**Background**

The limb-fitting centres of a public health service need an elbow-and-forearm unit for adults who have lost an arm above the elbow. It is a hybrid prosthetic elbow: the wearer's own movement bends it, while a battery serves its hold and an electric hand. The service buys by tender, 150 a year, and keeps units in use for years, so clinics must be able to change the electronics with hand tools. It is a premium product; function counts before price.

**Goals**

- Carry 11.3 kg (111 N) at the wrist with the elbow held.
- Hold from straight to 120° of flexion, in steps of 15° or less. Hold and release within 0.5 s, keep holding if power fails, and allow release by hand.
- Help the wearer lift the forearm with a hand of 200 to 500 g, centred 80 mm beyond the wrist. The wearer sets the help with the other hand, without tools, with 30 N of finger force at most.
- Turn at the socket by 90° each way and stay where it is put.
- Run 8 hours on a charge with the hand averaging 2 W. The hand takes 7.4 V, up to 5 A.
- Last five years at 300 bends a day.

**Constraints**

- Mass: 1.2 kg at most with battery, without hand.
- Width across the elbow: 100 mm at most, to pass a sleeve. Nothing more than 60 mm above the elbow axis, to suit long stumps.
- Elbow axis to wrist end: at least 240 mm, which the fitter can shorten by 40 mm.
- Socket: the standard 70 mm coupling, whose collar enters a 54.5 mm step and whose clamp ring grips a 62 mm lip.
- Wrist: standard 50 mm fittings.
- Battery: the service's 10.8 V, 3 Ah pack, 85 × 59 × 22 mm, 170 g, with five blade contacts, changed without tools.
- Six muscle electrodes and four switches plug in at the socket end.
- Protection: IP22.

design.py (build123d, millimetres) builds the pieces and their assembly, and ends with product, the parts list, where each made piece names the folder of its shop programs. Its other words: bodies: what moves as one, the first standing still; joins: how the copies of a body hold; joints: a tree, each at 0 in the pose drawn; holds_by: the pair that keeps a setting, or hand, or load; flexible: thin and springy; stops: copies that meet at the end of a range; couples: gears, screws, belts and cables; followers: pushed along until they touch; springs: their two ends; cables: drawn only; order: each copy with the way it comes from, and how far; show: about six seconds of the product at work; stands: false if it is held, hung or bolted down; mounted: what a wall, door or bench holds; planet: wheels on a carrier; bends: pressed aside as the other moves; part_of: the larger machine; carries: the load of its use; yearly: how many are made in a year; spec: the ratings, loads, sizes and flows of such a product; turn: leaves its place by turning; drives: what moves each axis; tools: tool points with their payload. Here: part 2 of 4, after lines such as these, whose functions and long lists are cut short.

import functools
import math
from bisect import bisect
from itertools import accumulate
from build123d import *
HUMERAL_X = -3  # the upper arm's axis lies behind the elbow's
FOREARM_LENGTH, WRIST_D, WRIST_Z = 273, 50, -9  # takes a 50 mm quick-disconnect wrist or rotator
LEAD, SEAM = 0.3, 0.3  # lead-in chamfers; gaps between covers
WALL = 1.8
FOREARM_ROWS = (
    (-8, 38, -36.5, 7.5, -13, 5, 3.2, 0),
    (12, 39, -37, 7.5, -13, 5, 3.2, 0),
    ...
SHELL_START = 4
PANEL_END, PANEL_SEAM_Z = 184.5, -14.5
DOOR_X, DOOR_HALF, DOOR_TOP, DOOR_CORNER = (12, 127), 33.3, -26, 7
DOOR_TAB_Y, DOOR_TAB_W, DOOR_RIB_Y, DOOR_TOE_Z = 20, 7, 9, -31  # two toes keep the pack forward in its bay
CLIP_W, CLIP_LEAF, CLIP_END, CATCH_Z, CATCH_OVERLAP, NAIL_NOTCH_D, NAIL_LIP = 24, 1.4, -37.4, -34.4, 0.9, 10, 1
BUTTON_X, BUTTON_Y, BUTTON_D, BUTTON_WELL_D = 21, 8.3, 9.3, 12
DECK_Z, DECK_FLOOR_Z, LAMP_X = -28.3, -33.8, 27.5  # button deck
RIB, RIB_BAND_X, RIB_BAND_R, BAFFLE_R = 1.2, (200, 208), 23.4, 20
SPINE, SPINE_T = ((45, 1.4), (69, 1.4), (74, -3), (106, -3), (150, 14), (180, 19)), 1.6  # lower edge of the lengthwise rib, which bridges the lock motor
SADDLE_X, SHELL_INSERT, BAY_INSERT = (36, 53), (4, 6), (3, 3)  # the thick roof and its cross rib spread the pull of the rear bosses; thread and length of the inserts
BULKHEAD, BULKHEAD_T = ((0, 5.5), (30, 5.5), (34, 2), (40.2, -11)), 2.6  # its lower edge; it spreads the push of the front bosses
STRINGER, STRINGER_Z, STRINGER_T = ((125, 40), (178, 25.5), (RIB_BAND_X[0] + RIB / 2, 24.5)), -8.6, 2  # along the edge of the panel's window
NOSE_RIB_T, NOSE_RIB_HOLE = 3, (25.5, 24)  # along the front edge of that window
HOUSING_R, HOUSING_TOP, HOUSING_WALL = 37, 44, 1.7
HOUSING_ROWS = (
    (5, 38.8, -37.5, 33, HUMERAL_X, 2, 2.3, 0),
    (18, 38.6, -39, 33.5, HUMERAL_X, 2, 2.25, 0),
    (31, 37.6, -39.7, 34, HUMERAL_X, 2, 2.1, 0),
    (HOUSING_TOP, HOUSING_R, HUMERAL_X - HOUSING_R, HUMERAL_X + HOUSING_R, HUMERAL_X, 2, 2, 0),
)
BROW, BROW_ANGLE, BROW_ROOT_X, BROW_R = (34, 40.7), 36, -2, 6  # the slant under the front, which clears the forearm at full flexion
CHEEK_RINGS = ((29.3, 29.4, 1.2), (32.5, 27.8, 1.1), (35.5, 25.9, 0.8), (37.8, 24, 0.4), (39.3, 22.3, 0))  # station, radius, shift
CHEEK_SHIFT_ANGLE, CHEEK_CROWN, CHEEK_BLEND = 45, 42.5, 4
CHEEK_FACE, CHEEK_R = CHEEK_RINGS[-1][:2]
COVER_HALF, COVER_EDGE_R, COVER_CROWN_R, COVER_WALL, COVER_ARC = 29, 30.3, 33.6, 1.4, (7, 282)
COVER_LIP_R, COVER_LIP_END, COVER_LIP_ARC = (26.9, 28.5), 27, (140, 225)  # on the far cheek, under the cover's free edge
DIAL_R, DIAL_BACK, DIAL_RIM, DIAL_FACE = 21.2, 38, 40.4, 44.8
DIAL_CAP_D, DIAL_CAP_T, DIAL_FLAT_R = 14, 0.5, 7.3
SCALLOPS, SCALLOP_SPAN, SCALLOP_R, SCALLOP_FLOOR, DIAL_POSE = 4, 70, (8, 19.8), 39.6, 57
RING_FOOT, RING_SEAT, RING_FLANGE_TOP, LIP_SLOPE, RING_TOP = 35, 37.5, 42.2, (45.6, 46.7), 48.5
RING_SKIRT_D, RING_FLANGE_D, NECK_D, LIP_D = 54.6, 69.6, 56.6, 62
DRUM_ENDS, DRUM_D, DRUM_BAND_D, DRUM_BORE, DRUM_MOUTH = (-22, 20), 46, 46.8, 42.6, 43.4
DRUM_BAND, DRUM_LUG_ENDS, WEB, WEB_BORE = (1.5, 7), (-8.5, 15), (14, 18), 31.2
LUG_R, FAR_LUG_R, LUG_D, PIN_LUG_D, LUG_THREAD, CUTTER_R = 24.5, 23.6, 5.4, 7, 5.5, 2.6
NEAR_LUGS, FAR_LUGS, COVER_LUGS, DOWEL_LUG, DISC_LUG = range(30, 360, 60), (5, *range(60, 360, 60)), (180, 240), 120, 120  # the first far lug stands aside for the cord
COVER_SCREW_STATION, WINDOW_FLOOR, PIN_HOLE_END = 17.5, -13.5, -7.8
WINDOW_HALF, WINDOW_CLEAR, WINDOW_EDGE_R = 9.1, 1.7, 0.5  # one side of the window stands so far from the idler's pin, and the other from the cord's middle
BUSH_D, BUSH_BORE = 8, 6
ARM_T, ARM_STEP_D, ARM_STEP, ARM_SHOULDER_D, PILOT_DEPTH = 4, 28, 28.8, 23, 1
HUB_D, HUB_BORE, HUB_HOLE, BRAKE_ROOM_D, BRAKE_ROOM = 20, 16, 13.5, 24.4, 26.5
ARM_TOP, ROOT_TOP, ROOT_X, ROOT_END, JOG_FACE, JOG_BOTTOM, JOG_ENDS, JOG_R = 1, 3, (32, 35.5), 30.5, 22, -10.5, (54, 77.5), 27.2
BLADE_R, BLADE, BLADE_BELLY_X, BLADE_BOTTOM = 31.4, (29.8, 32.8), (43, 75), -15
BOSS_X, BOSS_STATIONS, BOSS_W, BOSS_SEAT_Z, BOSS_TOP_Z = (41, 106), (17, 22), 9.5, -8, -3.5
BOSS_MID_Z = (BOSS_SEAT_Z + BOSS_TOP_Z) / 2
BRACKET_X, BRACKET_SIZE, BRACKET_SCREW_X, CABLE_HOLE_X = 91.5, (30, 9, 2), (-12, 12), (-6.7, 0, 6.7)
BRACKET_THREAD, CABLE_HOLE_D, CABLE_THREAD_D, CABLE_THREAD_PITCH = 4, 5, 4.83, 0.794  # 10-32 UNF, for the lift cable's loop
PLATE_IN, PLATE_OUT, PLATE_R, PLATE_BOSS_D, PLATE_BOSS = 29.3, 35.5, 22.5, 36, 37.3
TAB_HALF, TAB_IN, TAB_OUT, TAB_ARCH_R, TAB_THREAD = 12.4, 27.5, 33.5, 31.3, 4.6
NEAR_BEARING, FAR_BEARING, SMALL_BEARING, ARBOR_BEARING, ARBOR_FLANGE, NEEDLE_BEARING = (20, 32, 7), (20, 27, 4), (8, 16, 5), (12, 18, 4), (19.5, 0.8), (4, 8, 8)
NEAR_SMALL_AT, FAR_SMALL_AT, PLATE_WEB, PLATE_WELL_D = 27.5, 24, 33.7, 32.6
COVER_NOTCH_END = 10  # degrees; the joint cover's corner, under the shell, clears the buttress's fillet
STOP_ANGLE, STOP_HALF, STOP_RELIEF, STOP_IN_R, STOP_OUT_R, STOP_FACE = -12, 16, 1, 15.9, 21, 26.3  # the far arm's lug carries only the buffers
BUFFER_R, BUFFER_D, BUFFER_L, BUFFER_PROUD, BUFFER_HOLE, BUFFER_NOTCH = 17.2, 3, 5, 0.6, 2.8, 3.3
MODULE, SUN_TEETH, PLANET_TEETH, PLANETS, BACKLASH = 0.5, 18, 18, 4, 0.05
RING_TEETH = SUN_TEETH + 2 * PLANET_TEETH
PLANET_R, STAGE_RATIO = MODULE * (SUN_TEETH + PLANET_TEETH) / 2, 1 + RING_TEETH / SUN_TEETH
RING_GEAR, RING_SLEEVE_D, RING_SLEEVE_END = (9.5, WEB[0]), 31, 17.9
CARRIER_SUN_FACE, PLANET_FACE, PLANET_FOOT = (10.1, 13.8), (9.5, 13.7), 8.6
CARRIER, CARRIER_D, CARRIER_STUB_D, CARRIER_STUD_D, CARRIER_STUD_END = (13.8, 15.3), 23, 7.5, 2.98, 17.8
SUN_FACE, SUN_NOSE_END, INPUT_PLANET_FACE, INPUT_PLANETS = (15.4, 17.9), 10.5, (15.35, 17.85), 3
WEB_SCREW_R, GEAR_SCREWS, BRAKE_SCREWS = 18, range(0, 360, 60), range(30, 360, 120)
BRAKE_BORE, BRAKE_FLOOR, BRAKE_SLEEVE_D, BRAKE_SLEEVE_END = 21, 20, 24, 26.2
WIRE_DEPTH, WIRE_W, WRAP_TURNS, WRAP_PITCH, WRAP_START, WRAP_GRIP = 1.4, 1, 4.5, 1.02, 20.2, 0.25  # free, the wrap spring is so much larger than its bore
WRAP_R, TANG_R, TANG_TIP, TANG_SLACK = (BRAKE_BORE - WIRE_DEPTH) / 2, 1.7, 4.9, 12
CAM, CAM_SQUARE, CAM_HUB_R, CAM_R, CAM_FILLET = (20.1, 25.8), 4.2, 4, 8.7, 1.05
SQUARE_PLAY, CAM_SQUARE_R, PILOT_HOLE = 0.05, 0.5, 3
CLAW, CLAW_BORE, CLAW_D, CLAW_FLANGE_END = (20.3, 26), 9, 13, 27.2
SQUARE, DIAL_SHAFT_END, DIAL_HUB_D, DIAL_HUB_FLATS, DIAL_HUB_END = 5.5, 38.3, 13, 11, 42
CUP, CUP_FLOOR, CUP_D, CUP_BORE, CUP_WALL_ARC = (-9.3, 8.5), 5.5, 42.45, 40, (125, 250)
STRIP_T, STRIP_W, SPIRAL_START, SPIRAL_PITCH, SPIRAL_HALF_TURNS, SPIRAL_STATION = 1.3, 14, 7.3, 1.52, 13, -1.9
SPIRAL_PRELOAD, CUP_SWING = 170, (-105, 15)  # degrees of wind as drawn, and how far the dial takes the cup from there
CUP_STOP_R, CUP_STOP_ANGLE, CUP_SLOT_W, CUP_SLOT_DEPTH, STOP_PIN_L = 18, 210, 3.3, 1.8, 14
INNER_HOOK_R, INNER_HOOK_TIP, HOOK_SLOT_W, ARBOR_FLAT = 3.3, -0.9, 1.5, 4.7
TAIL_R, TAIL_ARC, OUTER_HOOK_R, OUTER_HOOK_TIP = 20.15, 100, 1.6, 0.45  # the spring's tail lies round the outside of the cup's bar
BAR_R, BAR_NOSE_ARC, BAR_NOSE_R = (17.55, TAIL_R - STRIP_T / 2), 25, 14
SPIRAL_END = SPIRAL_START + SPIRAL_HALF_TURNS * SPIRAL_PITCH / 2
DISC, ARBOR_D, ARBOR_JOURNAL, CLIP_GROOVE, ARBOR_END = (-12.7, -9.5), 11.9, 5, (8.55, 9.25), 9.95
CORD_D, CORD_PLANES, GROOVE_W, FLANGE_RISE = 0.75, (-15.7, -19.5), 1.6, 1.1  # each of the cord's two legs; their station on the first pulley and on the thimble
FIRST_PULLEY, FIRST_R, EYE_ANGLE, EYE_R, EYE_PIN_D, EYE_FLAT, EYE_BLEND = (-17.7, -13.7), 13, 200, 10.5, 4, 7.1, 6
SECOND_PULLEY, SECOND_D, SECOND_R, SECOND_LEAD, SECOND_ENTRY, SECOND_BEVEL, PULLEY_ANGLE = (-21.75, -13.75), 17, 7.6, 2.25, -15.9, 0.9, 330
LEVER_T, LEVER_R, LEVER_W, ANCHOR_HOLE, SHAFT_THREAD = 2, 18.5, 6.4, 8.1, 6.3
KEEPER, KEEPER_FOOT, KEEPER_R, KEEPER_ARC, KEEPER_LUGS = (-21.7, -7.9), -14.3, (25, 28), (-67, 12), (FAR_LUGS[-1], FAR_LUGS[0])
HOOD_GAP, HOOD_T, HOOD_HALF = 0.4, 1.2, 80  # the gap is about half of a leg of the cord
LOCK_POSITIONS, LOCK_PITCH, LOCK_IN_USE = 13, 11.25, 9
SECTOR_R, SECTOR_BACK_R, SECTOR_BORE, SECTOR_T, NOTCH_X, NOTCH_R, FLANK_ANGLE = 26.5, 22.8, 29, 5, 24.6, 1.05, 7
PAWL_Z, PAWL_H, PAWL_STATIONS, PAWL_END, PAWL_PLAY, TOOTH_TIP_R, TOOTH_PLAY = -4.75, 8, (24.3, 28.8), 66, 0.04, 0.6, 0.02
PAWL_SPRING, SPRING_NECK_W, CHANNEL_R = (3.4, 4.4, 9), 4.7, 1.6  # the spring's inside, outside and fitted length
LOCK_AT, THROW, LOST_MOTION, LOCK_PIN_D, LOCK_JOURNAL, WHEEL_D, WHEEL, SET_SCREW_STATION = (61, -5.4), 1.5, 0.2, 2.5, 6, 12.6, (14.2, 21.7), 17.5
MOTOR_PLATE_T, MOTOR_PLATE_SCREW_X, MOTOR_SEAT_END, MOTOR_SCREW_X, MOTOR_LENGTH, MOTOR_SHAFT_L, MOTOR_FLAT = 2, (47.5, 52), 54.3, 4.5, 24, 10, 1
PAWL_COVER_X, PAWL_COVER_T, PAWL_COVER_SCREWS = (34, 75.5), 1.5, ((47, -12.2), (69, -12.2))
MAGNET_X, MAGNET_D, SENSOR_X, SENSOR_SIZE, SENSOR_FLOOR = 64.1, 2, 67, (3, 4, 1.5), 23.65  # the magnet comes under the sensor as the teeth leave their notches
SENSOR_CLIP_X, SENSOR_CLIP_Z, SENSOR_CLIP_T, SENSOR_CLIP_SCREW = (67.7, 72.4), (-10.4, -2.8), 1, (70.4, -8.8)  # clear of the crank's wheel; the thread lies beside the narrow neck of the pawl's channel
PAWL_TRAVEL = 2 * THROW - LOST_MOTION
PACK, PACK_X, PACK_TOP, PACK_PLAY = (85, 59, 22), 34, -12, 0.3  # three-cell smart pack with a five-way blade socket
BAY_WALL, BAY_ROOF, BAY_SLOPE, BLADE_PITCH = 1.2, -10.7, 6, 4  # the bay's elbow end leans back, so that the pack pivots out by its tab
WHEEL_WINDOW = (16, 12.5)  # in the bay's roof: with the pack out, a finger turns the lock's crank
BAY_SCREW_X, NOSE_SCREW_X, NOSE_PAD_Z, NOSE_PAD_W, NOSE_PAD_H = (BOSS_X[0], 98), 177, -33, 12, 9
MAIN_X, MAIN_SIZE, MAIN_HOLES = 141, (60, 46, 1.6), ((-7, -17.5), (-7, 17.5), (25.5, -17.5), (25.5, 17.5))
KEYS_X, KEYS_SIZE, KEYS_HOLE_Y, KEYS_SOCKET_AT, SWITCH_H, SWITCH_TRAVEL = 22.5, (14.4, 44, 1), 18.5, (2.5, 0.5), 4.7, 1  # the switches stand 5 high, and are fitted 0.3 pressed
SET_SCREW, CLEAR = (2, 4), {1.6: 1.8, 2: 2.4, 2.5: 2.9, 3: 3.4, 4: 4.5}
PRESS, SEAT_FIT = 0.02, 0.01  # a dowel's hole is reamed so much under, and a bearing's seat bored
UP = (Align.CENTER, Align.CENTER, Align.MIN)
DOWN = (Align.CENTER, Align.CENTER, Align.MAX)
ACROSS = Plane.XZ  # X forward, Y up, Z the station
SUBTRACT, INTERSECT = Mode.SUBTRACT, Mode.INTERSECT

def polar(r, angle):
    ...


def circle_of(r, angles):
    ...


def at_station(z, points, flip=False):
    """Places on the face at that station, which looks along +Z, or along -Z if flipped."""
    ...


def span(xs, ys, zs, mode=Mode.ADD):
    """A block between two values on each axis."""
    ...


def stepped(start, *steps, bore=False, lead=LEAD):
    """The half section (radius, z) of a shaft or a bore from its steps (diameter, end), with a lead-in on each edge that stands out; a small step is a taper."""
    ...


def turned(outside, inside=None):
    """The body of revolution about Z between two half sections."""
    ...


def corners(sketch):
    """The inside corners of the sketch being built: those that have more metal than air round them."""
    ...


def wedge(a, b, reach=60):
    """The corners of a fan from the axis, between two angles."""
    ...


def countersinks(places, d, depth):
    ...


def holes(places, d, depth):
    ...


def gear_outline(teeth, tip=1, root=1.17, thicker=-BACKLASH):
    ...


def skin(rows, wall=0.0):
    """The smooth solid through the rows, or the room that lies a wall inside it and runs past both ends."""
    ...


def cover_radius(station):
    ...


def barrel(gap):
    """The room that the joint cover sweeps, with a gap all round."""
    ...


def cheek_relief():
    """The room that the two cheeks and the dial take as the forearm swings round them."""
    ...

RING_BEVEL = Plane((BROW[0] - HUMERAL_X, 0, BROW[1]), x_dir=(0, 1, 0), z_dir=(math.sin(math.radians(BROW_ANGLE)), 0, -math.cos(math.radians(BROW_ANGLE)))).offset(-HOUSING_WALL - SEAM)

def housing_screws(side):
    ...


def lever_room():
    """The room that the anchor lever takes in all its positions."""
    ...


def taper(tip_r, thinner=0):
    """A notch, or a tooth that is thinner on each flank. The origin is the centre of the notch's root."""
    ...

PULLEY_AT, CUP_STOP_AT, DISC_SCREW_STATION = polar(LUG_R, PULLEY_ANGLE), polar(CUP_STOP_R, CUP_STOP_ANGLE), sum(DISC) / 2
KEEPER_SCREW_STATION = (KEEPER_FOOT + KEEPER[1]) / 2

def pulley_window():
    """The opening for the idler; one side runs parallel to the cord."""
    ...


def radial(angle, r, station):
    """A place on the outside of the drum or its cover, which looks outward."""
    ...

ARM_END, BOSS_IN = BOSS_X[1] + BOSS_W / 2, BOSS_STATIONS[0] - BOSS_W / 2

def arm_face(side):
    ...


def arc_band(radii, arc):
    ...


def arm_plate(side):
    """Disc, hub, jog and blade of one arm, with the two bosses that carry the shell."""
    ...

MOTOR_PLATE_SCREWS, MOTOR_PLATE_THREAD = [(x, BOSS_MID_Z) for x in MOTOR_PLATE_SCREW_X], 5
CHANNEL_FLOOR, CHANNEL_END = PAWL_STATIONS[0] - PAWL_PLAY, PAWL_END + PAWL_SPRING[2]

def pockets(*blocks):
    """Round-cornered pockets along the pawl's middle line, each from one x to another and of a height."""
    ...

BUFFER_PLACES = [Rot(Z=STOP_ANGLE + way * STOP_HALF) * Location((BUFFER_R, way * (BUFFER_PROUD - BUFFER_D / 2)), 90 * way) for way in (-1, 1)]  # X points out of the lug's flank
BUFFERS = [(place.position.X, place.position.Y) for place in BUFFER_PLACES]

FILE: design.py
def make_far_arm_plate():
    """A rubber cord stands in a notch of each flank of its lug, and is squeezed before the near arm's lug lands."""
    with BuildPart() as arm:
        add(arm_plate(-1))
        with BuildSketch(Plane.XY.offset(-ARM_STEP)) as lug:
            Circle(STOP_OUT_R)
            Polygon(*wedge(STOP_ANGLE - STOP_HALF + STOP_RELIEF, STOP_ANGLE + STOP_HALF - STOP_RELIEF), align=None, mode=INTERSECT)
            Circle(ARM_STEP_D / 2)
            fillet(corners(lug), 1.6)
            with Locations(*(place * Pos(X=1) for place in BUFFER_PLACES)):
                SlotCenterToCenter(2, BUFFER_NOTCH, mode=SUBTRACT)
            Circle(HUB_D / 2, mode=SUBTRACT)
        extrude(amount=ARM_STEP - arm_face(-1))
        holes(at_station(DRUM_ENDS[0], [PULLEY_AT]), NEEDLE_BEARING[0] + PRESS, 5)
        holes(at_station(-ARM_STEP, BUFFERS, flip=True), BUFFER_HOLE, BUFFER_L)
    return arm.part


def make_cable_bracket():
    """Takes the screw of the optional lift cable in one of three holes."""
    with BuildPart() as bracket:
        with BuildSketch():
            RectangleRounded(*BRACKET_SIZE[:2], 2)
        extrude(amount=BRACKET_SIZE[2])
        countersinks(at_station(BRACKET_SIZE[2], [(x, 0) for x in BRACKET_SCREW_X]), 2, 3)
        holes(at_station(BRACKET_SIZE[2], [(x, 0) for x in CABLE_HOLE_X]), CABLE_THREAD_D, 3)
    return bracket.part


# ======== Dial drive: dial, no-back brake, two planetary stages

def scallop(inset):
    with BuildSketch() as pocket:
        Circle(SCALLOP_R[1] - inset)
        with Locations((inset / math.sin(math.radians(SCALLOP_SPAN / 2)), 0)):
            Polygon((0, 0), polar(40, -SCALLOP_SPAN / 2), polar(40, SCALLOP_SPAN / 2), align=None, mode=INTERSECT)
        Circle(SCALLOP_R[0] + inset, mode=SUBTRACT)
        fillet(pocket.vertices(), 2.6 - 0.7 * inset)
    return pocket.sketch


def hub_outline(play=0):
    with BuildSketch() as outline:
        Circle(DIAL_HUB_D / 2 + play)
        Rectangle(2 * DIAL_HUB_D, DIAL_HUB_FLATS + 2 * play, mode=INTERSECT)
    return outline.sketch


DIAL_FLOOR = DIAL_FACE - DIAL_CAP_T


def make_dial():
    """One screw holds it and its hub on the shaft; a stick-on cap hides the head."""
    with BuildPart() as pocket:
        loft([Pos(Z=SCALLOP_FLOOR + rise) * scallop(inset) for rise, inset in ((0, 2.2), (0.35, 1.3), (1.1, 0.6), (2.6, 0.2), (5.6, 0))])
    with BuildPart() as dial:
        with BuildSketch(Plane.XZ):
            with BuildLine():
                dome = Spline((DIAL_R, DIAL_RIM - 0.6), (DIAL_R - 1.2, DIAL_RIM + 1.2), (15.5, DIAL_FACE - 0.9), (DIAL_FLAT_R + 0.3, DIAL_FACE - 0.2))
                Polyline(dome @ 1, (DIAL_FLAT_R, DIAL_FACE - 0.2), (DIAL_FLAT_R, DIAL_FLOOR), (0, DIAL_FLOOR), (0, 33), (7.6, 33), (7.6, DIAL_BACK), (DIAL_R, DIAL_BACK), dome @ 0)
            make_face()
        revolve(axis=Axis.Z)
        with PolarLocations(0, SCALLOPS, start_angle=DIAL_POSE):
            add(pocket.part, mode=SUBTRACT)
        extrude(Pos(Z=DIAL_HUB_END) * hub_outline(0.15), -12, mode=SUBTRACT)
        countersinks(at_station(DIAL_FLOOR, [(0, 0)]), 3, 3)
    return dial.part


HUB_START = NEAR_SMALL_AT + SMALL_BEARING[2]
DIAL_HUB_OUTSIDE = stepped(HUB_START, (10.4, HUB_START + 1.2), (DIAL_HUB_D, DIAL_HUB_END))


def make_dial_hub():
    with BuildPart() as hub:
        add(turned(DIAL_HUB_OUTSIDE))
        extrude(Pos(Z=HUB_START) * hub_outline(), 20, mode=INTERSECT)
        span(*[(-(SQUARE + SQUARE_PLAY) / 2, (SQUARE + SQUARE_PLAY) / 2)] * 2, (HUB_START, DIAL_HUB_END), SUBTRACT)
    return hub.part


DIAL_SHAFT_OUTSIDE = stepped(CLAW[0], (CLAW_D, CLAW_FLANGE_END), (10.4, NEAR_SMALL_AT), (7.99, HUB_START - 0.1), (7.7, DIAL_SHAFT_END))


def tang_side(way, play=0):
    """The room on the claw's side of the wrap spring's tangs (way 1) or on the cam's (-1): it touches the loaded tang, and stands back from the other."""
    with BuildSketch() as room:
        for turn, mode in ((0, Mode.ADD), (way * TANG_SLACK, INTERSECT)):
            with Locations(Rot(Z=turn) * Pos(Y=way * (WIRE_DEPTH / 2 + play + 10) - TANG_R)):
                Rectangle(40, 20, mode=mode)
    return room.sketch


def make_dial_shaft():
    """Its claw winds the wrap spring off its bore either way. Turned up, it drives the cam through the tang; turned down, it lets the cam follow."""
    with BuildPart() as shaft:
        add(turned(DIAL_SHAFT_OUTSIDE))
        with BuildSketch(Plane.XY.offset(HUB_START - 0.1)):
            Circle(5)
            Rectangle(SQUARE, SQUARE, mode=SUBTRACT)
        extrude(amount=10, mode=SUBTRACT)
        with BuildSketch(Plane.XY.offset(CLAW[0])):
            Circle(CLAW_D)
            add(tang_side(1, SQUARE_PLAY), mode=SUBTRACT)
            Circle(CLAW_BORE / 2)
        extrude(amount=CLAW[1] - CLAW[0], mode=SUBTRACT)
        holes(at_station(DIAL_SHAFT_END, [(0, 0)]), 3, SHAFT_THREAD)
        holes(at_station(CLAW[1], [(0, 0)], flip=True), 3 + PRESS, PILOT_HOLE)
    return shaft.part


BRAKE_END = DRUM_ENDS[1] + PILOT_DEPTH - 0.1
BRAKE_OUTSIDE = stepped(WEB[1], (DRUM_BORE - 0.04, BRAKE_END), (BRAKE_SLEEVE_D, BRAKE_SLEEVE_END))
BRAKE_INSIDE = stepped(WEB[1], (BUSH_D - PRESS, BRAKE_FLOOR), (BRAKE_BORE, BRAKE_SLEEVE_END), bore=True, lead=0.2)


def make_brake_ring():
    """Its floor closes the gears and carries the sun gear's bush."""
    with BuildPart() as ring:
        add(turned(BRAKE_OUTSIDE, BRAKE_INSIDE))
        holes(at_station(BRAKE_END, [CUP_STOP_AT]), CUP_SLOT_W, BRAKE_END - WEB[1])
        countersinks(at_station(BRAKE_END, circle_of(WEB_SCREW_R, BRAKE_SCREWS)), 2, 4)
    return ring.part


def make_wrap_spring():
    with BuildSketch() as tang:
        with BuildLine():
            ends = []
            for out in (-WIRE_DEPTH / 2, WIRE_DEPTH / 2):
                leg = Line((TANG_TIP, -TANG_R - out), (WRAP_R - TANG_R, -TANG_R - out))
                ends.append((leg @ 0, JernArc(leg @ 1, leg % 1, TANG_R + out, 90) @ 1))
            for pair in zip(*ends):
                Line(*pair)
        make_face()
    with BuildPart() as spring:
        add(Pos(Z=WRAP_START) * make_sleeve(BRAKE_BORE - 2 * WIRE_DEPTH, BRAKE_BORE, WRAP_TURNS * WRAP_PITCH + WIRE_W))
        extrude(Pos(Z=WRAP_START) * tang.sketch, WIRE_W, dir=(0, 0, 1))
        extrude(Pos(Z=WRAP_START + WRAP_TURNS * WRAP_PITCH) * Rot(Y=180) * tang.sketch, WIRE_W, dir=(0, 0, 1))
    return spring.part


def make_brake_cam():
    """When the spiral spring pushes back, its lug spreads the wrap spring against the bore."""
    with BuildPart() as cam:
        with BuildSketch(Plane.XY.offset(CAM[0])) as outline:
            Circle(CAM_R)
            add(tang_side(-1), mode=INTERSECT)
            Circle(CAM_HUB_R)
            fillet(corners(outline), CAM_FILLET)
            RectangleRounded(CAM_SQUARE + SQUARE_PLAY, CAM_SQUARE + SQUARE_PLAY, CAM_SQUARE_R, mode=SUBTRACT)
        extrude(amount=CAM[1] - CAM[0])
    return cam.part


SUN_TIP_D, SUN_END, SUN_PILOT_D = MODULE * (SUN_TEETH + 2), CLAW[1] + 2.4, 2.98
SUN_SHAFT = ((BUSH_BORE - 0.04, CAM[0]), (5.5, CAM[1]), (SUN_PILOT_D, SUN_END))
SUN_OUTSIDE = stepped(SUN_NOSE_END, (SUN_PILOT_D, SUN_FACE[0]), (SUN_TIP_D, SUN_FACE[1]), *SUN_SHAFT, lead=0.25)


def make_sun_gear():
    """The first stage's sun; the second's turns on its nose."""
    with BuildPart() as sun:
        extrude(Pos(Z=SUN_FACE[0]) * gear_outline(SUN_TEETH), SUN_FACE[1] - SUN_FACE[0])
        add(turned(stepped(SUN_NOSE_END, (SUN_PILOT_D, SUN_FACE[0]), *SUN_SHAFT, lead=0.25)))
        with BuildSketch(Plane.XY.offset(CAM[0])):
            Circle(4)
            Rectangle(CAM_SQUARE, CAM_SQUARE, mode=SUBTRACT)
        extrude(amount=CAM[1] - CAM[0], mode=SUBTRACT)
    return sun.part


PLANET_TIP_D, PLANET_BORE = MODULE * (PLANET_TEETH + 2), 3.03
PLANET_OUTSIDE = stepped(PLANET_FOOT, (5, PLANET_FACE[0]), (PLANET_TIP_D, PLANET_FACE[1]), lead=0)
PLANET_ANGLES, INPUT_PLANET_ANGLES = (range(0, 360, 360 // count) for count in (PLANETS, INPUT_PLANETS))


def make_input_planet():
    with BuildPart() as planet:
        extrude(Pos(Z=INPUT_PLANET_FACE[0]) * gear_outline(PLANET_TEETH), INPUT_PLANET_FACE[1] - INPUT_PLANET_FACE[0])
        with Locations(*at_station(INPUT_PLANET_FACE[0], [(0, 0)], flip=True)):
            CounterSinkHole(PLANET_BORE / 2, PLANET_BORE / 2 + LEAD, 6, 90)
    return planet.part


def make_carrier():
    """Carries the first stage's planets on its studs, drives the second's sun by a square, and keeps the second's planets on their pins."""
    with BuildPart() as carrier:
        with BuildSketch(Plane.XY.offset(CARRIER[0])):
            Circle(CARRIER_D / 2)
            Rectangle(SQUARE + SQUARE_PLAY, SQUARE + SQUARE_PLAY, mode=SUBTRACT)
        extrude(amount=CARRIER[1] - CARRIER[0])
        with Locations(*at_station(CARRIER[1], circle_of(PLANET_R, INPUT_PLANET_ANGLES))):
            Cylinder(CARRIER_STUD_D / 2, CARRIER_STUD_END - CARRIER[1], align=UP)
    return carrier.part


CARRIER_SUN_OUTSIDE = stepped(CARRIER_SUN_FACE[0], (SUN_TIP_D, CARRIER_SUN_FACE[1]), (CARRIER_STUB_D, CARRIER[1]), lead=0)


def make_carrier_sun():
    with BuildPart() as sun:
        extrude(Pos(Z=CARRIER_SUN_FACE[0]) * gear_outline(SUN_TEETH), CARRIER_SUN_FACE[1] - CARRIER_SUN_FACE[0])
        with BuildSketch(Plane.XY.offset(CARRIER[0])):
            Circle(CARRIER_STUB_D / 2)
            Rectangle(SQUARE, SQUARE, mode=INTERSECT)
        extrude(amount=CARRIER[1] - CARRIER[0])
        with Locations((0, 0, CARRIER[1])):
            CounterSinkHole(PLANET_BORE / 2, PLANET_BORE / 2 + LEAD, 6, 90)
    return sun.part


def make_planet_gear():
    with BuildPart() as planet:
        extrude(Pos(Z=PLANET_FACE[0]) * gear_outline(PLANET_TEETH), PLANET_FACE[1] - PLANET_FACE[0])
        add(turned(PLANET_OUTSIDE[:2]))
        with Locations(*at_station(PLANET_FOOT, [(0, 0)], flip=True)):
            CounterSinkHole(PLANET_BORE / 2, PLANET_BORE / 2 + LEAD, 6, 90)
    return planet.part


RING_GEAR_OUTSIDE = stepped(RING_GEAR[0], (DRUM_BORE - 0.04, RING_GEAR[1]), (RING_SLEEVE_D, RING_SLEEVE_END))
RING_GEAR_GAPS = dict(teeth=RING_TEETH, tip=1.25, root=0.8, thicker=BACKLASH)


def make_ring_gear():
    """Its teeth serve both stages. The stop pin goes right through it, and clocks it in the drum's web."""
    with BuildPart() as gear:
        add(turned(RING_GEAR_OUTSIDE))
        extrude(Pos(Z=RING_GEAR[0]) * Rot(Z=180 / RING_TEETH) * gear_outline(**RING_GEAR_GAPS), RING_SLEEVE_END - RING_GEAR[0], mode=SUBTRACT)
        countersinks(at_station(RING_GEAR[0], circle_of(WEB_SCREW_R, GEAR_SCREWS), flip=True), 2, 6)
        holes(at_station(RING_GEAR[1], [CUP_STOP_AT]), 3 - PRESS, 6)
    return gear.part


# ======== Counterbalance: cup, spring, pulleys

CUP_OUTSIDE = stepped(CUP[0], (CUP_D, CUP[1]))
CUP_INSIDE = stepped(CUP[0], (2 * BAR_R[0], CUP_FLOOR), (ARBOR_JOURNAL, CUP[1]), bore=True)
OUTER_HOOK = Rot(Z=TAIL_ARC) * Pos(X=TAIL_R - OUTER_HOOK_R)  # the centre of its bend; X points outward


def cup_wall():
    """A stretch of thin wall, and the bar. The spring bears on the bar's nose and hooks over its heel, so that it is held by a couple and not pulled aside."""
    with BuildSketch() as wall:
        add(arc_band(BAR_R, (-BAR_NOSE_ARC, 0)))
        with Locations((BAR_R[1] - BAR_NOSE_R, 0)):
            Circle(BAR_NOSE_R, mode=INTERSECT)
        add(arc_band(BAR_R, (0, TAIL_ARC)))
        with Locations(OUTER_HOOK * Pos(X=-OUTER_HOOK_R / 2)):
            SlotCenterToCenter(OUTER_HOOK_R, 2 * OUTER_HOOK_R - STRIP_T)
        Circle(BAR_R[0], mode=SUBTRACT)
        add(arc_band((CUP_BORE / 2, CUP_D / 2), CUP_WALL_ARC))
    return wall.sketch


def make_spring_cup():
    """Holds the spring's tail, and carries the second stage's planets. The slot in its back keeps the spring from being overwound or let slack."""
    spare = math.degrees((CUP_SLOT_W - 3) / 2 / CUP_STOP_R)
    with BuildPart() as cup:
        add(turned(CUP_OUTSIDE, CUP_INSIDE))
        with BuildSketch(Plane.XY.offset(CUP[0])):
            Circle(CUP_D)
            add(cup_wall(), mode=SUBTRACT)
        extrude(amount=CUP_FLOOR - CUP[0], mode=SUBTRACT)
        with BuildSketch(Plane.XY.offset(CUP[1])):
            with BuildLine():
                track = CenterArc((0, 0), CUP_STOP_R, CUP_STOP_ANGLE - CUP_SWING[1] + spare, CUP_SWING[1] - CUP_SWING[0] - 2 * spare)
            SlotArc(track, CUP_SLOT_W)
        extrude(amount=CUP_SLOT_DEPTH, dir=(0, 0, -1), mode=SUBTRACT)
        holes(at_station(CUP[1], circle_of(PLANET_R, PLANET_ANGLES)), 3 - PRESS, 3.5)
    return cup.part


def spiral_radii():
    """Of each half turn; the last one opens out to the tail."""
    return [*(SPIRAL_START + SPIRAL_PITCH * (k + 0.5) / 2 for k in range(SPIRAL_HALF_TURNS)), (SPIRAL_END + TAIL_R) / 2]


def make_spiral_spring():
    """Its inner end lies deep in the arbor's slot, and its tail round the cup's bar. Both ends are built in, so that it bends evenly and its coils stay apart."""
    with BuildPart() as spring:
        with BuildSketch(Plane.XY.offset(SPIRAL_STATION)):
            with BuildLine():
                sides = []
                for out in (-STRIP_T / 2, STRIP_T / 2):
                    edge = first = Line((INNER_HOOK_TIP, -INNER_HOOK_R - out), (SPIRAL_START - INNER_HOOK_R, -INNER_HOOK_R - out))
                    for r, angle in ((INNER_HOOK_R, 90), *((r, 180) for r in spiral_radii()), (TAIL_R, TAIL_ARC), (OUTER_HOOK_R, 90)):
                        edge = JernArc(edge @ 1, edge % 1, r + out, angle)
                    sides.append((first @ 0, Line(edge @ 1, edge @ 1 + (edge % 1) * OUTER_HOOK_TIP) @ 1))
                for ends in zip(*sides):
                    Line(*ends)
            make_face()
        extrude(amount=STRIP_W / 2, both=True)
    return spring.part


DISC_END = DRUM_ENDS[0] - PILOT_DEPTH
DISC_OUTSIDE = stepped(DISC_END, (DRUM_MOUTH - 0.06, DISC[1]), lead=0.15)
DISC_INSIDE = stepped(DISC_END, (CUP_BORE, DISC[0]), (ARBOR_BEARING[1] - SEAT_FIT, DISC[1]), bore=True)


def make_spring_disc():
    """Closes the cup and carries the first pulley's ball bearing; its rim locates the far arm plate, and a set screw keeps its window at the drum's."""
    with BuildSketch() as rim:
        Circle(DISC_OUTSIDE[1][0])
        Circle(CUP_BORE / 2, mode=SUBTRACT)
        add(pulley_window(), mode=SUBTRACT)
        fillet(rim.vertices(), WINDOW_EDGE_R)
    with BuildPart() as disc:
        add(turned(DISC_OUTSIDE, DISC_INSIDE))
        with BuildSketch(Plane.XY.offset(DISC_END)):
            Circle(DRUM_MOUTH)
            add(rim.sketch, mode=SUBTRACT)
        extrude(amount=DISC[0] - DISC_END, mode=SUBTRACT)
    return disc.part


ARBOR_BEARING_AT = DISC[0] - ARBOR_FLANGE[1]
FIRST_OUTSIDE = stepped(FIRST_PULLEY[0], (2 * (FIRST_R + FLANGE_RISE), FIRST_PULLEY[1]), (ARBOR_BEARING[0] + 1.6, ARBOR_BEARING_AT), (ARBOR_BEARING[0] + SEAT_FIT, CUP[0]),
                        (ARBOR_D, CUP_FLOOR - 0.1), (ARBOR_JOURNAL - 0.05, ARBOR_END), lead=0.2)
FIRST_ROOT, EYE_AT = FIRST_R - CORD_D / 2, polar(EYE_R, EYE_ANGLE)
FIRST_GROOVES = [(FIRST_ROOT, CORD_PLANES[0] - GROOVE_W / 2, CORD_PLANES[0] + GROOVE_W / 2), (1.6, *CLIP_GROOVE)]
ARBOR_SLOT_X, ARBOR_SLOT_Z = INNER_HOOK_TIP - 0.3, (SPIRAL_STATION - STRIP_W / 2, SPIRAL_STATION + STRIP_W / 2 + 2)


def groove_floor():
    """The floor of the first pulley's groove sinks in two smooth curves to a flat, over which the cord's bight lies round its pin."""
    with BuildSketch() as floor:
        Circle(FIRST_ROOT)
        with Locations(Location(polar(EYE_FLAT, EYE_ANGLE), EYE_ANGLE)):
            Rectangle(FIRST_R, 2 * FIRST_R, align=(Align.MIN, Align.CENTER), mode=SUBTRACT)
        fillet(floor.edges().filter_by(GeomType.LINE).vertices(), EYE_BLEND)
    return floor.sketch


def make_first_pulley():
    """Pulley and spring arbor in one."""
    (_, *cord), (clip_root, *clip) = FIRST_GROOVES
    with BuildPart() as pulley:
        add(turned(FIRST_OUTSIDE))
        add(turned([(clip_root + 3, z) for z in clip], [(clip_root, z) for z in clip]), mode=SUBTRACT)
        with BuildSketch(Plane.XY.offset(cord[0])):
            Circle(FIRST_R + 3)
            add(groove_floor(), mode=SUBTRACT)
        extrude(amount=GROOVE_W, mode=SUBTRACT)
        holes(at_station(FIRST_PULLEY[1], [EYE_AT]), EYE_PIN_D - PRESS, FIRST_PULLEY[1] - FIRST_PULLEY[0])
        span((ARBOR_FLAT, ARBOR_D), (-ARBOR_D, ARBOR_D), (ARBOR_SLOT_Z[0] - 0.2, CUP_FLOOR), SUBTRACT)
        with BuildSketch(Plane.YZ.offset(ARBOR_SLOT_X)):
            with Locations((-INNER_HOOK_R, sum(ARBOR_SLOT_Z) / 2)):
                SlotCenterToCenter(ARBOR_SLOT_Z[1] - ARBOR_SLOT_Z[0], HOOK_SLOT_W, rotation=90)
        extrude(amount=ARBOR_D, mode=SUBTRACT)
    return pulley.part


SECOND_ROOT = SECOND_R - CORD_D / 2
SECOND_OUTSIDE = [(SECOND_ROOT - 0.2, SECOND_PULLEY[0]), (SECOND_D / 2, SECOND_PULLEY[0] + SECOND_BEVEL), (SECOND_D / 2, SECOND_PULLEY[1] - SECOND_BEVEL), (SECOND_ROOT - 0.2, SECOND_PULLEY[1])]
SECOND_INSIDE = stepped(SECOND_PULLEY[0], (NEEDLE_BEARING[1] - PRESS, SECOND_PULLEY[1]), bore=True)


def make_second_pulley():
    """An idler on needles. The cord makes a turn and a half in its helical groove, which leads it from the first pulley's plane to the thimble's; the bevels take the feather off the rib's ends."""
    with BuildPart() as groove:
        with BuildSketch(Plane.XZ):
            with Locations((SECOND_ROOT, 0)):
                Rectangle(3, GROOVE_W, align=(Align.MIN, Align.CENTER))
        sweep(path=Edge.make_helix(SECOND_LEAD, SECOND_LEAD, SECOND_R), is_frenet=True)
    with BuildPart() as pulley:
        add(turned(SECOND_OUTSIDE, SECOND_INSIDE))
        for turn in range(-3, 2):
            add(Pos(Z=SECOND_ENTRY + turn * SECOND_LEAD) * groove.part, mode=SUBTRACT)
    return pulley.part


HOOD_R = (SECOND_D / 2 + HOOD_GAP, SECOND_D / 2 + HOOD_GAP + HOOD_T)
KEEPER_SCREWS = [radial(a, KEEPER_R[1], KEEPER_SCREW_STATION) for a in KEEPER_LUGS]

def make_cord_keeper():
    """A hood over the idler, so close that a slack cord can't leave its groove. Its feet sit on two lugs of the drum."""
    with BuildPart() as keeper:
        with BuildSketch(Plane.XY.offset(KEEPER_FOOT)):
            add(arc_band(KEEPER_R, KEEPER_ARC))
            with Locations(PULLEY_AT):
                Circle(HOOD_R[0], mode=SUBTRACT)
            with Locations(*circle_of(FAR_LUG_R, KEEPER_LUGS)):
                Circle(LUG_D / 2, mode=SUBTRACT)
        extrude(amount=KEEPER[1] - KEEPER_FOOT)
        extrude(Location((*PULLEY_AT, KEEPER[0]), (0, 0, PULLEY_ANGLE)) * arc_band(HOOD_R, (-HOOD_HALF, HOOD_HALF)), KEEPER[1] - KEEPER[0], dir=(0, 0, 1))
        countersinks(KEEPER_SCREWS, 2, 4)
    return keeper.part


# ======== Lock

PIN_SWEEP = THROW + LOCK_PIN_D / 2
YOKE_X = (LOCK_AT[0] - PIN_SWEEP - PAWL_TRAVEL - LOST_MOTION, LOCK_AT[0] - THROW + LOCK_PIN_D / 2 + LOST_MOTION)


@functools.cache
def pawl_outline(stock=0):
    """Two tapered teeth, which the spring seats without play. The crank's pin draws it by the front of a long notch, and leaves it to the spring on the way back."""
    with BuildSketch() as outline:
        with Locations((NOTCH_X, PAWL_Z)):
            Rectangle(6, 2 * SECTOR_R * math.sin(math.radians(LOCK_PITCH / 2)), align=(Align.MIN, Align.CENTER))
        Circle(SECTOR_R + NOTCH_R + 0.1, mode=SUBTRACT)
        with Locations(*(Rot(Z=way * LOCK_PITCH / 2) * Pos(NOTCH_X, PAWL_Z + way * TOOTH_PLAY) for way in (-1, 1))):
            add(taper(TOOTH_TIP_R, TOOTH_PLAY))
        with Locations((NOTCH_X + 4, PAWL_Z)):
            Rectangle(PAWL_END, PAWL_H + 1, align=(Align.MIN, Align.CENTER))
        with Locations((PAWL_END, PAWL_Z)):
            RectangleRounded(PAWL_END, PAWL_H + 2 * stock, CHANNEL_R + 0.1, align=(Align.MAX, Align.CENTER), mode=INTERSECT)
        with Locations((sum(YOKE_X) / 2, LOCK_AT[1] + PIN_SWEEP + 0.15)):
            Rectangle(YOKE_X[1] - YOKE_X[0], PAWL_H, align=(Align.CENTER, Align.MAX), mode=SUBTRACT)
        fillet(corners(outline), NOTCH_R)
    return outline.sketch


def make_pawl():
    with BuildPart() as pawl:
        extrude(Pos(Z=PAWL_STATIONS[0]) * pawl_outline(), PAWL_STATIONS[1] - PAWL_STATIONS[0], dir=(0, 0, 1))
        holes(at_station(PAWL_STATIONS[0], [(MAGNET_X, PAWL_Z)], flip=True), MAGNET_D + 0.1, MAGNET_D + 0.1)
    return pawl.part


PAWL_COVER_TOP, PAWL_COVER_RIB = BLADE[1] + PAWL_COVER_T, PAWL_STATIONS[1] + 2 * PAWL_PLAY


def make_pawl_cover():
    """Its rib keeps pawl and spring in their channel, clear of the housing."""
    with BuildPart() as cover:
        with BuildSketch(Plane.XY.offset(BLADE[1])):
            with Locations((sum(PAWL_COVER_X) / 2, (ARM_TOP + BLADE_BOTTOM) / 2)):
                RectangleRounded(PAWL_COVER_X[1] - PAWL_COVER_X[0], ARM_TOP - BLADE_BOTTOM, 2)
        extrude(amount=PAWL_COVER_T)
        extrude(Pos(Z=PAWL_COVER_RIB) * pockets((PAWL_COVER_X[0] + 0.5, CHANNEL_END - 0.5, SPRING_NECK_W - 0.2)), BLADE[1] - PAWL_COVER_RIB, dir=(0, 0, 1))
        countersinks(at_station(PAWL_COVER_TOP, PAWL_COVER_SCREWS), 2, 2)
    return cover.part


def make_sensor_clip():
    """Keeps the pawl's sensor down in its groove. Two toes stand in front of the sensor, one on each side of its lead; with the clip off, it slides out forward."""
    end = SENSOR_X + SENSOR_SIZE[0] / 2
    with BuildPart() as clip:
        span(SENSOR_CLIP_X, SENSOR_CLIP_Z, (JOG_FACE - SENSOR_CLIP_T, JOG_FACE))
        span((SENSOR_CLIP_X[0], end), (PAWL_Z - 1.2, PAWL_Z + 1.2), (JOG_FACE - 0.5, SENSOR_FLOOR - SENSOR_SIZE[2]))
        for way in (-1, 1):
            span((end + 0.05, end + 1.25), (PAWL_Z + way * 0.8, PAWL_Z + way * 1.9), (JOG_FACE - 0.5, JOG_FACE + 0.6))
        holes(at_station(JOG_FACE, [SENSOR_CLIP_SCREW]), CLEAR[1.6], SENSOR_CLIP_T)
    return clip.part


MOTOR_FACE, LOCK_PIN_ROOT, LOCK_PIN_END = BOSS_IN - MOTOR_PLATE_T, CHANNEL_FLOOR - 0.1, PAWL_STATIONS[1] - 0.5
LOCK_CRANK_OUTSIDE = stepped(WHEEL[0], (WHEEL_D, WHEEL[1]), (LOCK_JOURNAL - 0.05, LOCK_PIN_END))
LOCK_CRANK_BORE = MOTOR_FACE + MOTOR_SHAFT_L + 0.9


def make_lock_crank():
    """Half a turn draws the pawl. It rests on either dead centre without current, meets no stop, and its knurled rim works the lock by hand."""
    with BuildPart() as crank:
        add(turned(LOCK_CRANK_OUTSIDE))
        with BuildSketch(Plane.XY.offset(LOCK_PIN_ROOT)):
            Circle(LOCK_JOURNAL)
            with Locations((-THROW, 0)):
                Circle(LOCK_PIN_D / 2, mode=SUBTRACT)
        extrude(amount=10, mode=SUBTRACT)
        holes(at_station(WHEEL[0], [(0, 0)], flip=True), 3 + PRESS, LOCK_CRANK_BORE - WHEEL[0])
        holes([radial(90, WHEEL_D / 2, SET_SCREW_STATION)], 2, WHEEL_D / 2)
    return crank.part


MOTOR_SCREWS = [(LOCK_AT[0] + way * MOTOR_SCREW_X, LOCK_AT[1]) for way in (-1, 1)]
MOTOR_PLATE_HOLES = ((MOTOR_PLATE_SCREWS, CLEAR[2]), (MOTOR_SCREWS, CLEAR[1.6]), ([LOCK_AT], 4.1))


def make_motor_plate():
    """It floats on its two screws until they are tight, so that the crank's journal sets the motor in line."""
    with BuildPart() as plate:
        with BuildSketch() as outline:
            with Locations((LOCK_AT[0] + 0.5, LOCK_AT[1])):
                RectangleRounded(14, 9.6, 1.5)
            with Locations(((MOTOR_PLATE_SCREW_X[0] + LOCK_AT[0]) / 2, BOSS_MID_Z)):
                SlotCenterToCenter(LOCK_AT[0] - MOTOR_PLATE_SCREW_X[0], BOSS_TOP_Z - BOSS_SEAT_Z - 0.1)
            fillet(corners(outline), 0.6)
        extrude(amount=MOTOR_PLATE_T)
        for places, d in MOTOR_PLATE_HOLES:
            holes(at_station(MOTOR_PLATE_T, places), d, MOTOR_PLATE_T)
    return plate.part


# ======== Covers

def cheek(side, wall=0.0):
    """The dome beside the joint cover, or the room in it."""
    with BuildPart() as dome:
        for k, (station, r, shift) in enumerate(CHEEK_RINGS):
            with BuildSketch(ACROSS.offset(side * (station - (k == 0) * bool(wall)))):
                with Locations(polar(shift, CHEEK_SHIFT_ANGLE)):
                    Circle(r - 1.2 * wall)
        loft()
    return dome.part


@functools.cache
def upper_body(wall=0.0):
    """The upper housing with the slant under its front, or the room in it."""
    slope = math.tan(math.radians(BROW_ANGLE))
    height = lambda x: BROW[1] + (x - BROW[0]) * slope + wall * math.hypot(1, slope)
    with BuildPart() as body:
        add(skin(HOUSING_ROWS, wall))
        with BuildSketch(ACROSS):
            Polygon((BROW_ROOT_X - wall, 0), (45, 0), (45, height(45)), (BROW_ROOT_X - wall, height(BROW_ROOT_X - wall)), align=None)
        extrude(amount=50, both=True, mode=SUBTRACT)
        slant = body.faces().filter_by(RING_BEVEL)[0]
        fillet(slant.edges().filter_by(GeomType.LINE, reverse=True), BROW_R - 1.2 * wall)
    return body.part


def housing_half(side):
    """side 1 is the dial's."""
    ys = lambda a, b: (-side * a, -side * b)
    with BuildPart() as room:
        add(upper_body(HOUSING_WALL))
        add(cheek(side, HOUSING_WALL - 0.1))
        span((-50, 50), ys(-1, PLATE_OUT + 0.1), (-50, RING_FLANGE_TOP), INTERSECT)
        span((HUMERAL_X - TAB_HALF - SEAM, HUMERAL_X + TAB_HALF + SEAM), ys(TAB_IN, TAB_OUT + 0.2), (10, RING_SEAT + 0.1))
    with BuildPart() as half:
        add(upper_body())
        add(cheek(side))
        fillet([e for e in half.edges(Select.NEW) if abs(e.center().Y) > CHEEK_RINGS[0][0] + 1 and e.center().Z > HOUSING_ROWS[0][0] + 1], CHEEK_BLEND)
        span((-50, 50), ys(0.05, 50), (-50, 50), INTERSECT)
        add(barrel(0.4), mode=SUBTRACT)
        if side < 0:
            with BuildSketch():
                with BuildLine():
                    crown = Spline((CHEEK_R, CHEEK_FACE), (16, CHEEK_CROWN - 1.1), (0, CHEEK_CROWN), tangents=((-1, 0.8), (-1, 0)))
                    Polyline(crown @ 1, (0, CHEEK_FACE), crown @ 0)
                make_face()
            revolve(axis=Axis.Y)
        add(room.part, mode=SUBTRACT)
        with Locations(Location(ACROSS) * Rot(X=90 - 90 * side)):
            Cylinder(PLATE_BOSS_D / 2 + 0.2, 39, align=UP, mode=SUBTRACT)
            Cylinder(PLATE_R + SEAM, PLATE_OUT + 0.1, align=UP, mode=SUBTRACT)
            if side > 0:
                with Locations((0, 0, DIAL_BACK - 0.4)):
                    Cylinder(DIAL_R + SEAM, 5, align=UP, mode=SUBTRACT)
            else:
                Cylinder(6, 40.4, align=UP, mode=SUBTRACT)
        if side < 0:
            extrude(ACROSS.offset(-PLATE_IN) * lever_room(), PLATE_OUT + LEVER_T + SEAM - PLATE_IN, dir=(0, 1, 0), mode=SUBTRACT)
            extrude(ACROSS.offset(-COVER_LIP_END) * arc_band(COVER_LIP_R, COVER_LIP_ARC), CHEEK_RINGS[0][0] + 0.2 - COVER_LIP_END, dir=(0, 1, 0))
        with Locations((HUMERAL_X, 0, 0)):
            holes(at_station(HOUSING_TOP, [(0, 0)]), NECK_D + 0.3, 3)
            countersinks(at_station(HOUSING_TOP, housing_screws(-side)), 1.6, 2)
    return half.part


def make_near_housing():
    return housing_half(1)


def make_far_housing():
    return housing_half(-1)


COVER_SCREW_R = cover_radius(COVER_SCREW_STATION) - 0.3


def make_joint_cover():
    """A C that slides over the drum; its front edge tucks under the shell."""
    with BuildPart() as cover:
        with BuildSketch(Plane.XZ.rotated((0, 0, COVER_ARC[0]))):
            with BuildLine():
                arcs = [ThreePointArc((COVER_EDGE_R - w, -COVER_HALF), (COVER_CROWN_R - w, 0), (COVER_EDGE_R - w, COVER_HALF)) for w in (0, COVER_WALL)]
                for t in (0, 1):
                    Line(arcs[0] @ t, arcs[1] @ t)
            make_face()
        revolve(axis=Axis.Z, revolution_arc=COVER_ARC[1] - COVER_ARC[0])
        with BuildSketch(Plane.XY.offset(arm_face(1))):
            Polygon(*wedge(0, COVER_NOTCH_END), align=None)
        extrude(amount=COVER_HALF, mode=SUBTRACT)
        with Locations(*(radial(a, LUG_R + LUG_D / 2, COVER_SCREW_STATION) for a in COVER_LUGS)):
            Cylinder(3, 3.8, align=UP)
        places = [radial(a, COVER_SCREW_R, COVER_SCREW_STATION) for a in COVER_LUGS]
        countersinks(places, 2, 6)
    return cover.part


@functools.cache
def panel_window(gap):
    """The underside panel's share of the forearm, grown by a gap."""
    with BuildPart() as window:
        with BuildSketch(ACROSS) as profile:
            with BuildLine():
                back = ThreePointArc((7 - gap, -34.5), (17.5 - gap, -25), (24 - gap, PANEL_SEAM_Z + gap))
                seam = Line(back @ 1, (120, PANEL_SEAM_Z + gap))
                rise = TangentArc(seam @ 1, (PANEL_END + gap, PANEL_SEAM_Z + 5 + gap), tangent=(1, 0))
                Polyline(rise @ 1, (PANEL_END + gap, -45), (7 - gap, -45), back @ 0)
            make_face()
            fillet(profile.vertices().sort_by_distance(rise @ 1)[0], 6 + gap)
            fillet(profile.vertices().sort_by_distance(back @ 1)[0], 2.5 + gap)
        extrude(amount=50, both=True)
    return window.part


@functools.cache
def door_window(gap):
    with BuildPart() as window:
        with BuildSketch(Plane.XY.offset(DOOR_TOP)):
            with Locations((sum(DOOR_X) / 2, 0)):
                RectangleRounded(DOOR_X[1] - DOOR_X[0] + 2 * gap, 2 * (DOOR_HALF + gap), DOOR_CORNER + gap)
        extrude(amount=-20)
    return window.part


SHELL_BOSSES = [(x, way * station) for x, station in zip(BOSS_X, BOSS_STATIONS) for way in (-1, 1)]
BAY_SCREWS, NOSE_SCREW = [(x, 0) for x in BAY_SCREW_X], [(NOSE_SCREW_X, 0)]
WRIST_AXIS = Plane((0, 0, WRIST_Z), x_dir=(0, 1, 0), z_dir=(1, 0, 0))


def make_forearm_shell():
    with BuildPart() as fittings:
        with Locations(*at_station(BOSS_TOP_Z, SHELL_BOSSES + BAY_SCREWS)):
            Cylinder(BOSS_W / 2, 45, align=UP)
        with BuildSketch(ACROSS):
            Polygon(*SPINE, (SPINE[-1][0], 40), (SPINE[0][0], 40), align=None)
        extrude(amount=SPINE_T / 2, both=True)
        span(SADDLE_X, (-45, 45), (ARM_TOP + 0.4, 40))
        span((BOSS_X[0] - BOSS_W / 2 + 1, BOSS_X[0] + BOSS_W / 2 - 1), (-BOSS_STATIONS[0], BOSS_STATIONS[0]), (BOSS_TOP_Z, 40))
        for x, z in ((126, 17), (148, 15), (168, 15)):
            span((x - RIB / 2, x + RIB / 2), (-45, 45), (z, 40))
        for way in (-1, 1):
            with BuildSketch(Plane.XY.offset(4)):
                Polygon((56, way * 3), (BOSS_X[1], way * BOSS_STATIONS[1]), (BOSS_X[1], way * (BOSS_STATIONS[1] + RIB)), (56, way * (3 + RIB)), align=None)
            extrude(amount=30, dir=(0, 0, 1))
        with BuildSketch(Plane.YZ.offset(BOSS_X[1])):
            Polygon(*BULKHEAD, (45, BULKHEAD[-1][1]), (45, 40), (0, 40), align=None)
            mirror(about=Plane.YZ)
        extrude(amount=BULKHEAD_T / 2, both=True)
        with BuildSketch(Plane.XY.offset(STRINGER_Z)):
            Polygon(*STRINGER, (STRINGER[-1][0], 45), (STRINGER[0][0], 45), align=None)
            mirror(about=Plane.XZ)
        extrude(amount=STRINGER_T, dir=(0, 0, 1))
        with BuildSketch(Plane.YZ.offset(PANEL_END + 1)):
            with Locations((0, STRINGER_Z)):
                Rectangle(90, 45, align=(Align.CENTER, Align.MAX))
                Ellipse(*NOSE_RIB_HOLE, mode=SUBTRACT)
        extrude(amount=NOSE_RIB_T)
        with BuildSketch(WRIST_AXIS.offset(RIB_BAND_X[0])):
            with PolarLocations(RIB_BAND_R, 24, start_angle=7.5):
                Rectangle(10, RIB, align=(Align.MIN, Align.CENTER))
        extrude(amount=RIB_BAND_X[1] - RIB_BAND_X[0])
        with BuildSketch(WRIST_AXIS.offset(RIB_BAND_X[0])):
            Circle(40)
            Circle(BAFFLE_R, mode=SUBTRACT)
        extrude(amount=RIB)  # the foam lies against this ring, so that no dust passes between the ribs
        span((PANEL_END + 1, PANEL_END + 9), (-7, 7), (-45, NOSE_PAD_Z + NOSE_PAD_H))
    with BuildPart() as room:
        add(skin(FOREARM_ROWS, WALL))
        add(fittings.part, mode=SUBTRACT)
    with BuildPart() as shell:
        add(skin(FOREARM_ROWS))
        add(room.part, mode=SUBTRACT)
        span((-20, SHELL_START), (-50, 50), (-50, 50), SUBTRACT)
        add(barrel(SEAM), mode=SUBTRACT)
        add(cheek_relief(), mode=SUBTRACT)
        add(panel_window(SEAM / 2), mode=SUBTRACT)
        with BuildSketch(Plane.XY.offset(NOSE_PAD_Z)):
            with Locations((NOSE_SCREW_X + 5, 0)):
                SlotCenterToCenter(10, NOSE_PAD_W)
        extrude(amount=NOSE_PAD_H)
        holes(at_station(BOSS_TOP_Z, SHELL_BOSSES, flip=True), SHELL_INSERT[0] + 1, SHELL_INSERT[1] + 0.6)
        holes(at_station(BOSS_TOP_Z, BAY_SCREWS, flip=True) + at_station(NOSE_PAD_Z, NOSE_SCREW, flip=True), BAY_INSERT[0] + 1, 2 * BAY_INSERT[1])
    return shell.part


PACK_END, PACK_R = PACK_X + PACK[0], PACK[2] / 2
BAY_X = (PACK_X - 1, PACK_END + 0.4)
BUTTONS, KEYS_SCREWS = [(BUTTON_X, way * BUTTON_Y) for way in (-1, 1)], [(KEYS_X, way * KEYS_HOLE_Y) for way in (-1, 1)]
MAIN_SCREWS = [(MAIN_X + x, y) for x, y in MAIN_HOLES]
BAY_CEILING, BAY_SEAT_Z, NOSE_SEAT_Z = PACK_TOP + 0.1, BOSS_SEAT_Z, -37.8
CATCH_YS, LEDGE_X = [(way * (NAIL_NOTCH_D / 2 + 1), way * CLIP_W / 2) for way in (-1, 1)], DOOR_X[1] + SEAM / 2


def bay_block(grown):
    """An arch along X with the pack's round edges, open downward."""
    with BuildPart() as arch:
        with BuildSketch(Plane.YZ.offset(BAY_X[1] + grown)):
            with Locations((0, BAY_CEILING + grown)):
                RectangleRounded(PACK[1] + 2 * (PACK_PLAY + grown), 60, PACK_R + grown, align=(Align.CENTER, Align.MAX))
        extrude(amount=-BAY_X[1])
        split(bisect_by=Plane((BAY_X[0] - grown, 0, BAY_CEILING), z_dir=(polar(1, BAY_SLOPE)[0], 0, -polar(1, BAY_SLOPE)[1])))
    return arch.part


def make_underside_panel():
    """Holds the battery bay, the main board and the buttons."""
    lip = ((36, 150), (-50, 50), (PANEL_SEAM_Z - 3, PANEL_SEAM_Z + 3))
    with BuildPart() as fittings:
        add(bay_block(BAY_WALL))
        span((0, DOOR_X[1] + NAIL_NOTCH_D / 2 + 1.5), (-DOOR_HALF, DOOR_HALF), (-45, DECK_Z))
        for way in (-1, 1):
            span((0, DOOR_X[1]), (way * PACK[1] / 2, way * 45), (-45, DOOR_TOP))
        span((BAY_X[1], DOOR_X[1] + 2.8), (-CLIP_W / 2 - 2, CLIP_W / 2 + 2), (-45, -21.5))
        with Locations(*at_station(BOSS_TOP_Z, BAY_SCREWS)):
            Cylinder(BOSS_W / 2, BOSS_TOP_Z - BAY_CEILING, align=DOWN)
        with Locations(*at_station(BAY_ROOF, MAIN_SCREWS)):
            Cylinder(3.2, 30, align=DOWN)
        with Locations(*at_station(NOSE_PAD_Z, NOSE_SCREW)):
            Cylinder(4.8, 10, align=DOWN)
        span((DOOR_X[1], NOSE_SCREW_X - 6), (-RIB / 2, RIB / 2), (-45, -30))
        for x in (MAIN_SCREWS[0][0], 150, MAIN_SCREWS[-1][0]):
            span((x - RIB / 2, x + RIB / 2), (-45, 45), (-45, -27))
    with BuildPart() as lip_room:
        add(skin(FOREARM_ROWS, WALL + 1.4))
        span(*lip, INTERSECT)
    with BuildPart() as room:
        add(skin(FOREARM_ROWS, WALL))
        span(*lip, SUBTRACT)
        add(lip_room.part)
        add(fittings.part, mode=SUBTRACT)
    with BuildPart() as inner:
        add(skin(FOREARM_ROWS, WALL + 0.2))
        span(*lip, INTERSECT)
        add(fittings.part)
        span((BAY_X[0] - 2, PANEL_END), (-50, 50), (PANEL_SEAM_Z - 3, 0), INTERSECT)
    with BuildPart() as door_seat:
        add(door_window(SEAM / 2))
        add(skin(FOREARM_ROWS, WALL + 0.2), mode=SUBTRACT)
    with BuildPart() as panel:
        add(skin(FOREARM_ROWS))
        add(panel_window(-SEAM / 2), mode=INTERSECT)
        add(inner.part)
        add(room.part, mode=SUBTRACT)
        add(door_seat.part, mode=SUBTRACT)
        add(cheek_relief(), mode=SUBTRACT)
        add(bay_block(0), mode=SUBTRACT)
        span((LOCK_AT[0] - WHEEL_WINDOW[0] / 2, LOCK_AT[0] + WHEEL_WINDOW[0] / 2), [-(sum(WHEEL) + way * WHEEL_WINDOW[1]) / 2 for way in (-1, 1)], (PANEL_SEAM_Z, 0), SUBTRACT)
        span((PACK_END - 6, PACK_END + 5), (-12, 12), (-20.2, 0), SUBTRACT)
        span((BAY_X[1] + BAY_WALL, LEDGE_X), (-CLIP_W / 2 - 0.5, CLIP_W / 2 + 0.5), (-45, -22.7), SUBTRACT)
        for inner, outer in CATCH_YS:
            span((DOOR_X[1], LEDGE_X + CATCH_OVERLAP + SEAM), (inner - math.copysign(0.5, inner), outer + math.copysign(0.5, outer)), (CATCH_Z, -22.7), SUBTRACT)
        holes(at_station(CATCH_Z, [(DOOR_X[1], 0)]), NAIL_NOTCH_D, 10)
        for way in (-1, 1):
            ys = (way * (DOOR_TAB_Y - DOOR_TAB_W / 2 - SEAM), way * (DOOR_TAB_Y + DOOR_TAB_W / 2 + SEAM))
            span((DOOR_X[0] - 3, DOOR_X[0] + 4), ys, (-33.2, -31.2), SUBTRACT)
            span((DOOR_X[0] - SEAM / 2, DOOR_X[0] + 4), ys, (-40, -32), SUBTRACT)
        holes(at_station(DECK_Z, BUTTONS), BUTTON_D + 2.3, DECK_Z - DECK_FLOOR_Z)
        holes(at_station(DECK_Z, BUTTONS), BUTTON_D + 0.5, 10)
        holes(at_station(DECK_Z, [(LAMP_X, 0)]), 5, 2)
        holes(at_station(DECK_Z, [(LAMP_X, 0)]), 2.1, 10)
        holes(at_station(DECK_Z, KEYS_SCREWS), 3, 4.7)
        holes(at_station(BAY_ROOF, MAIN_SCREWS), 3, 5)
        countersinks(at_station(BAY_SEAT_Z, BAY_SCREWS, flip=True) + at_station(NOSE_SEAT_Z, NOSE_SCREW, flip=True), 3, 6)
    return panel.part
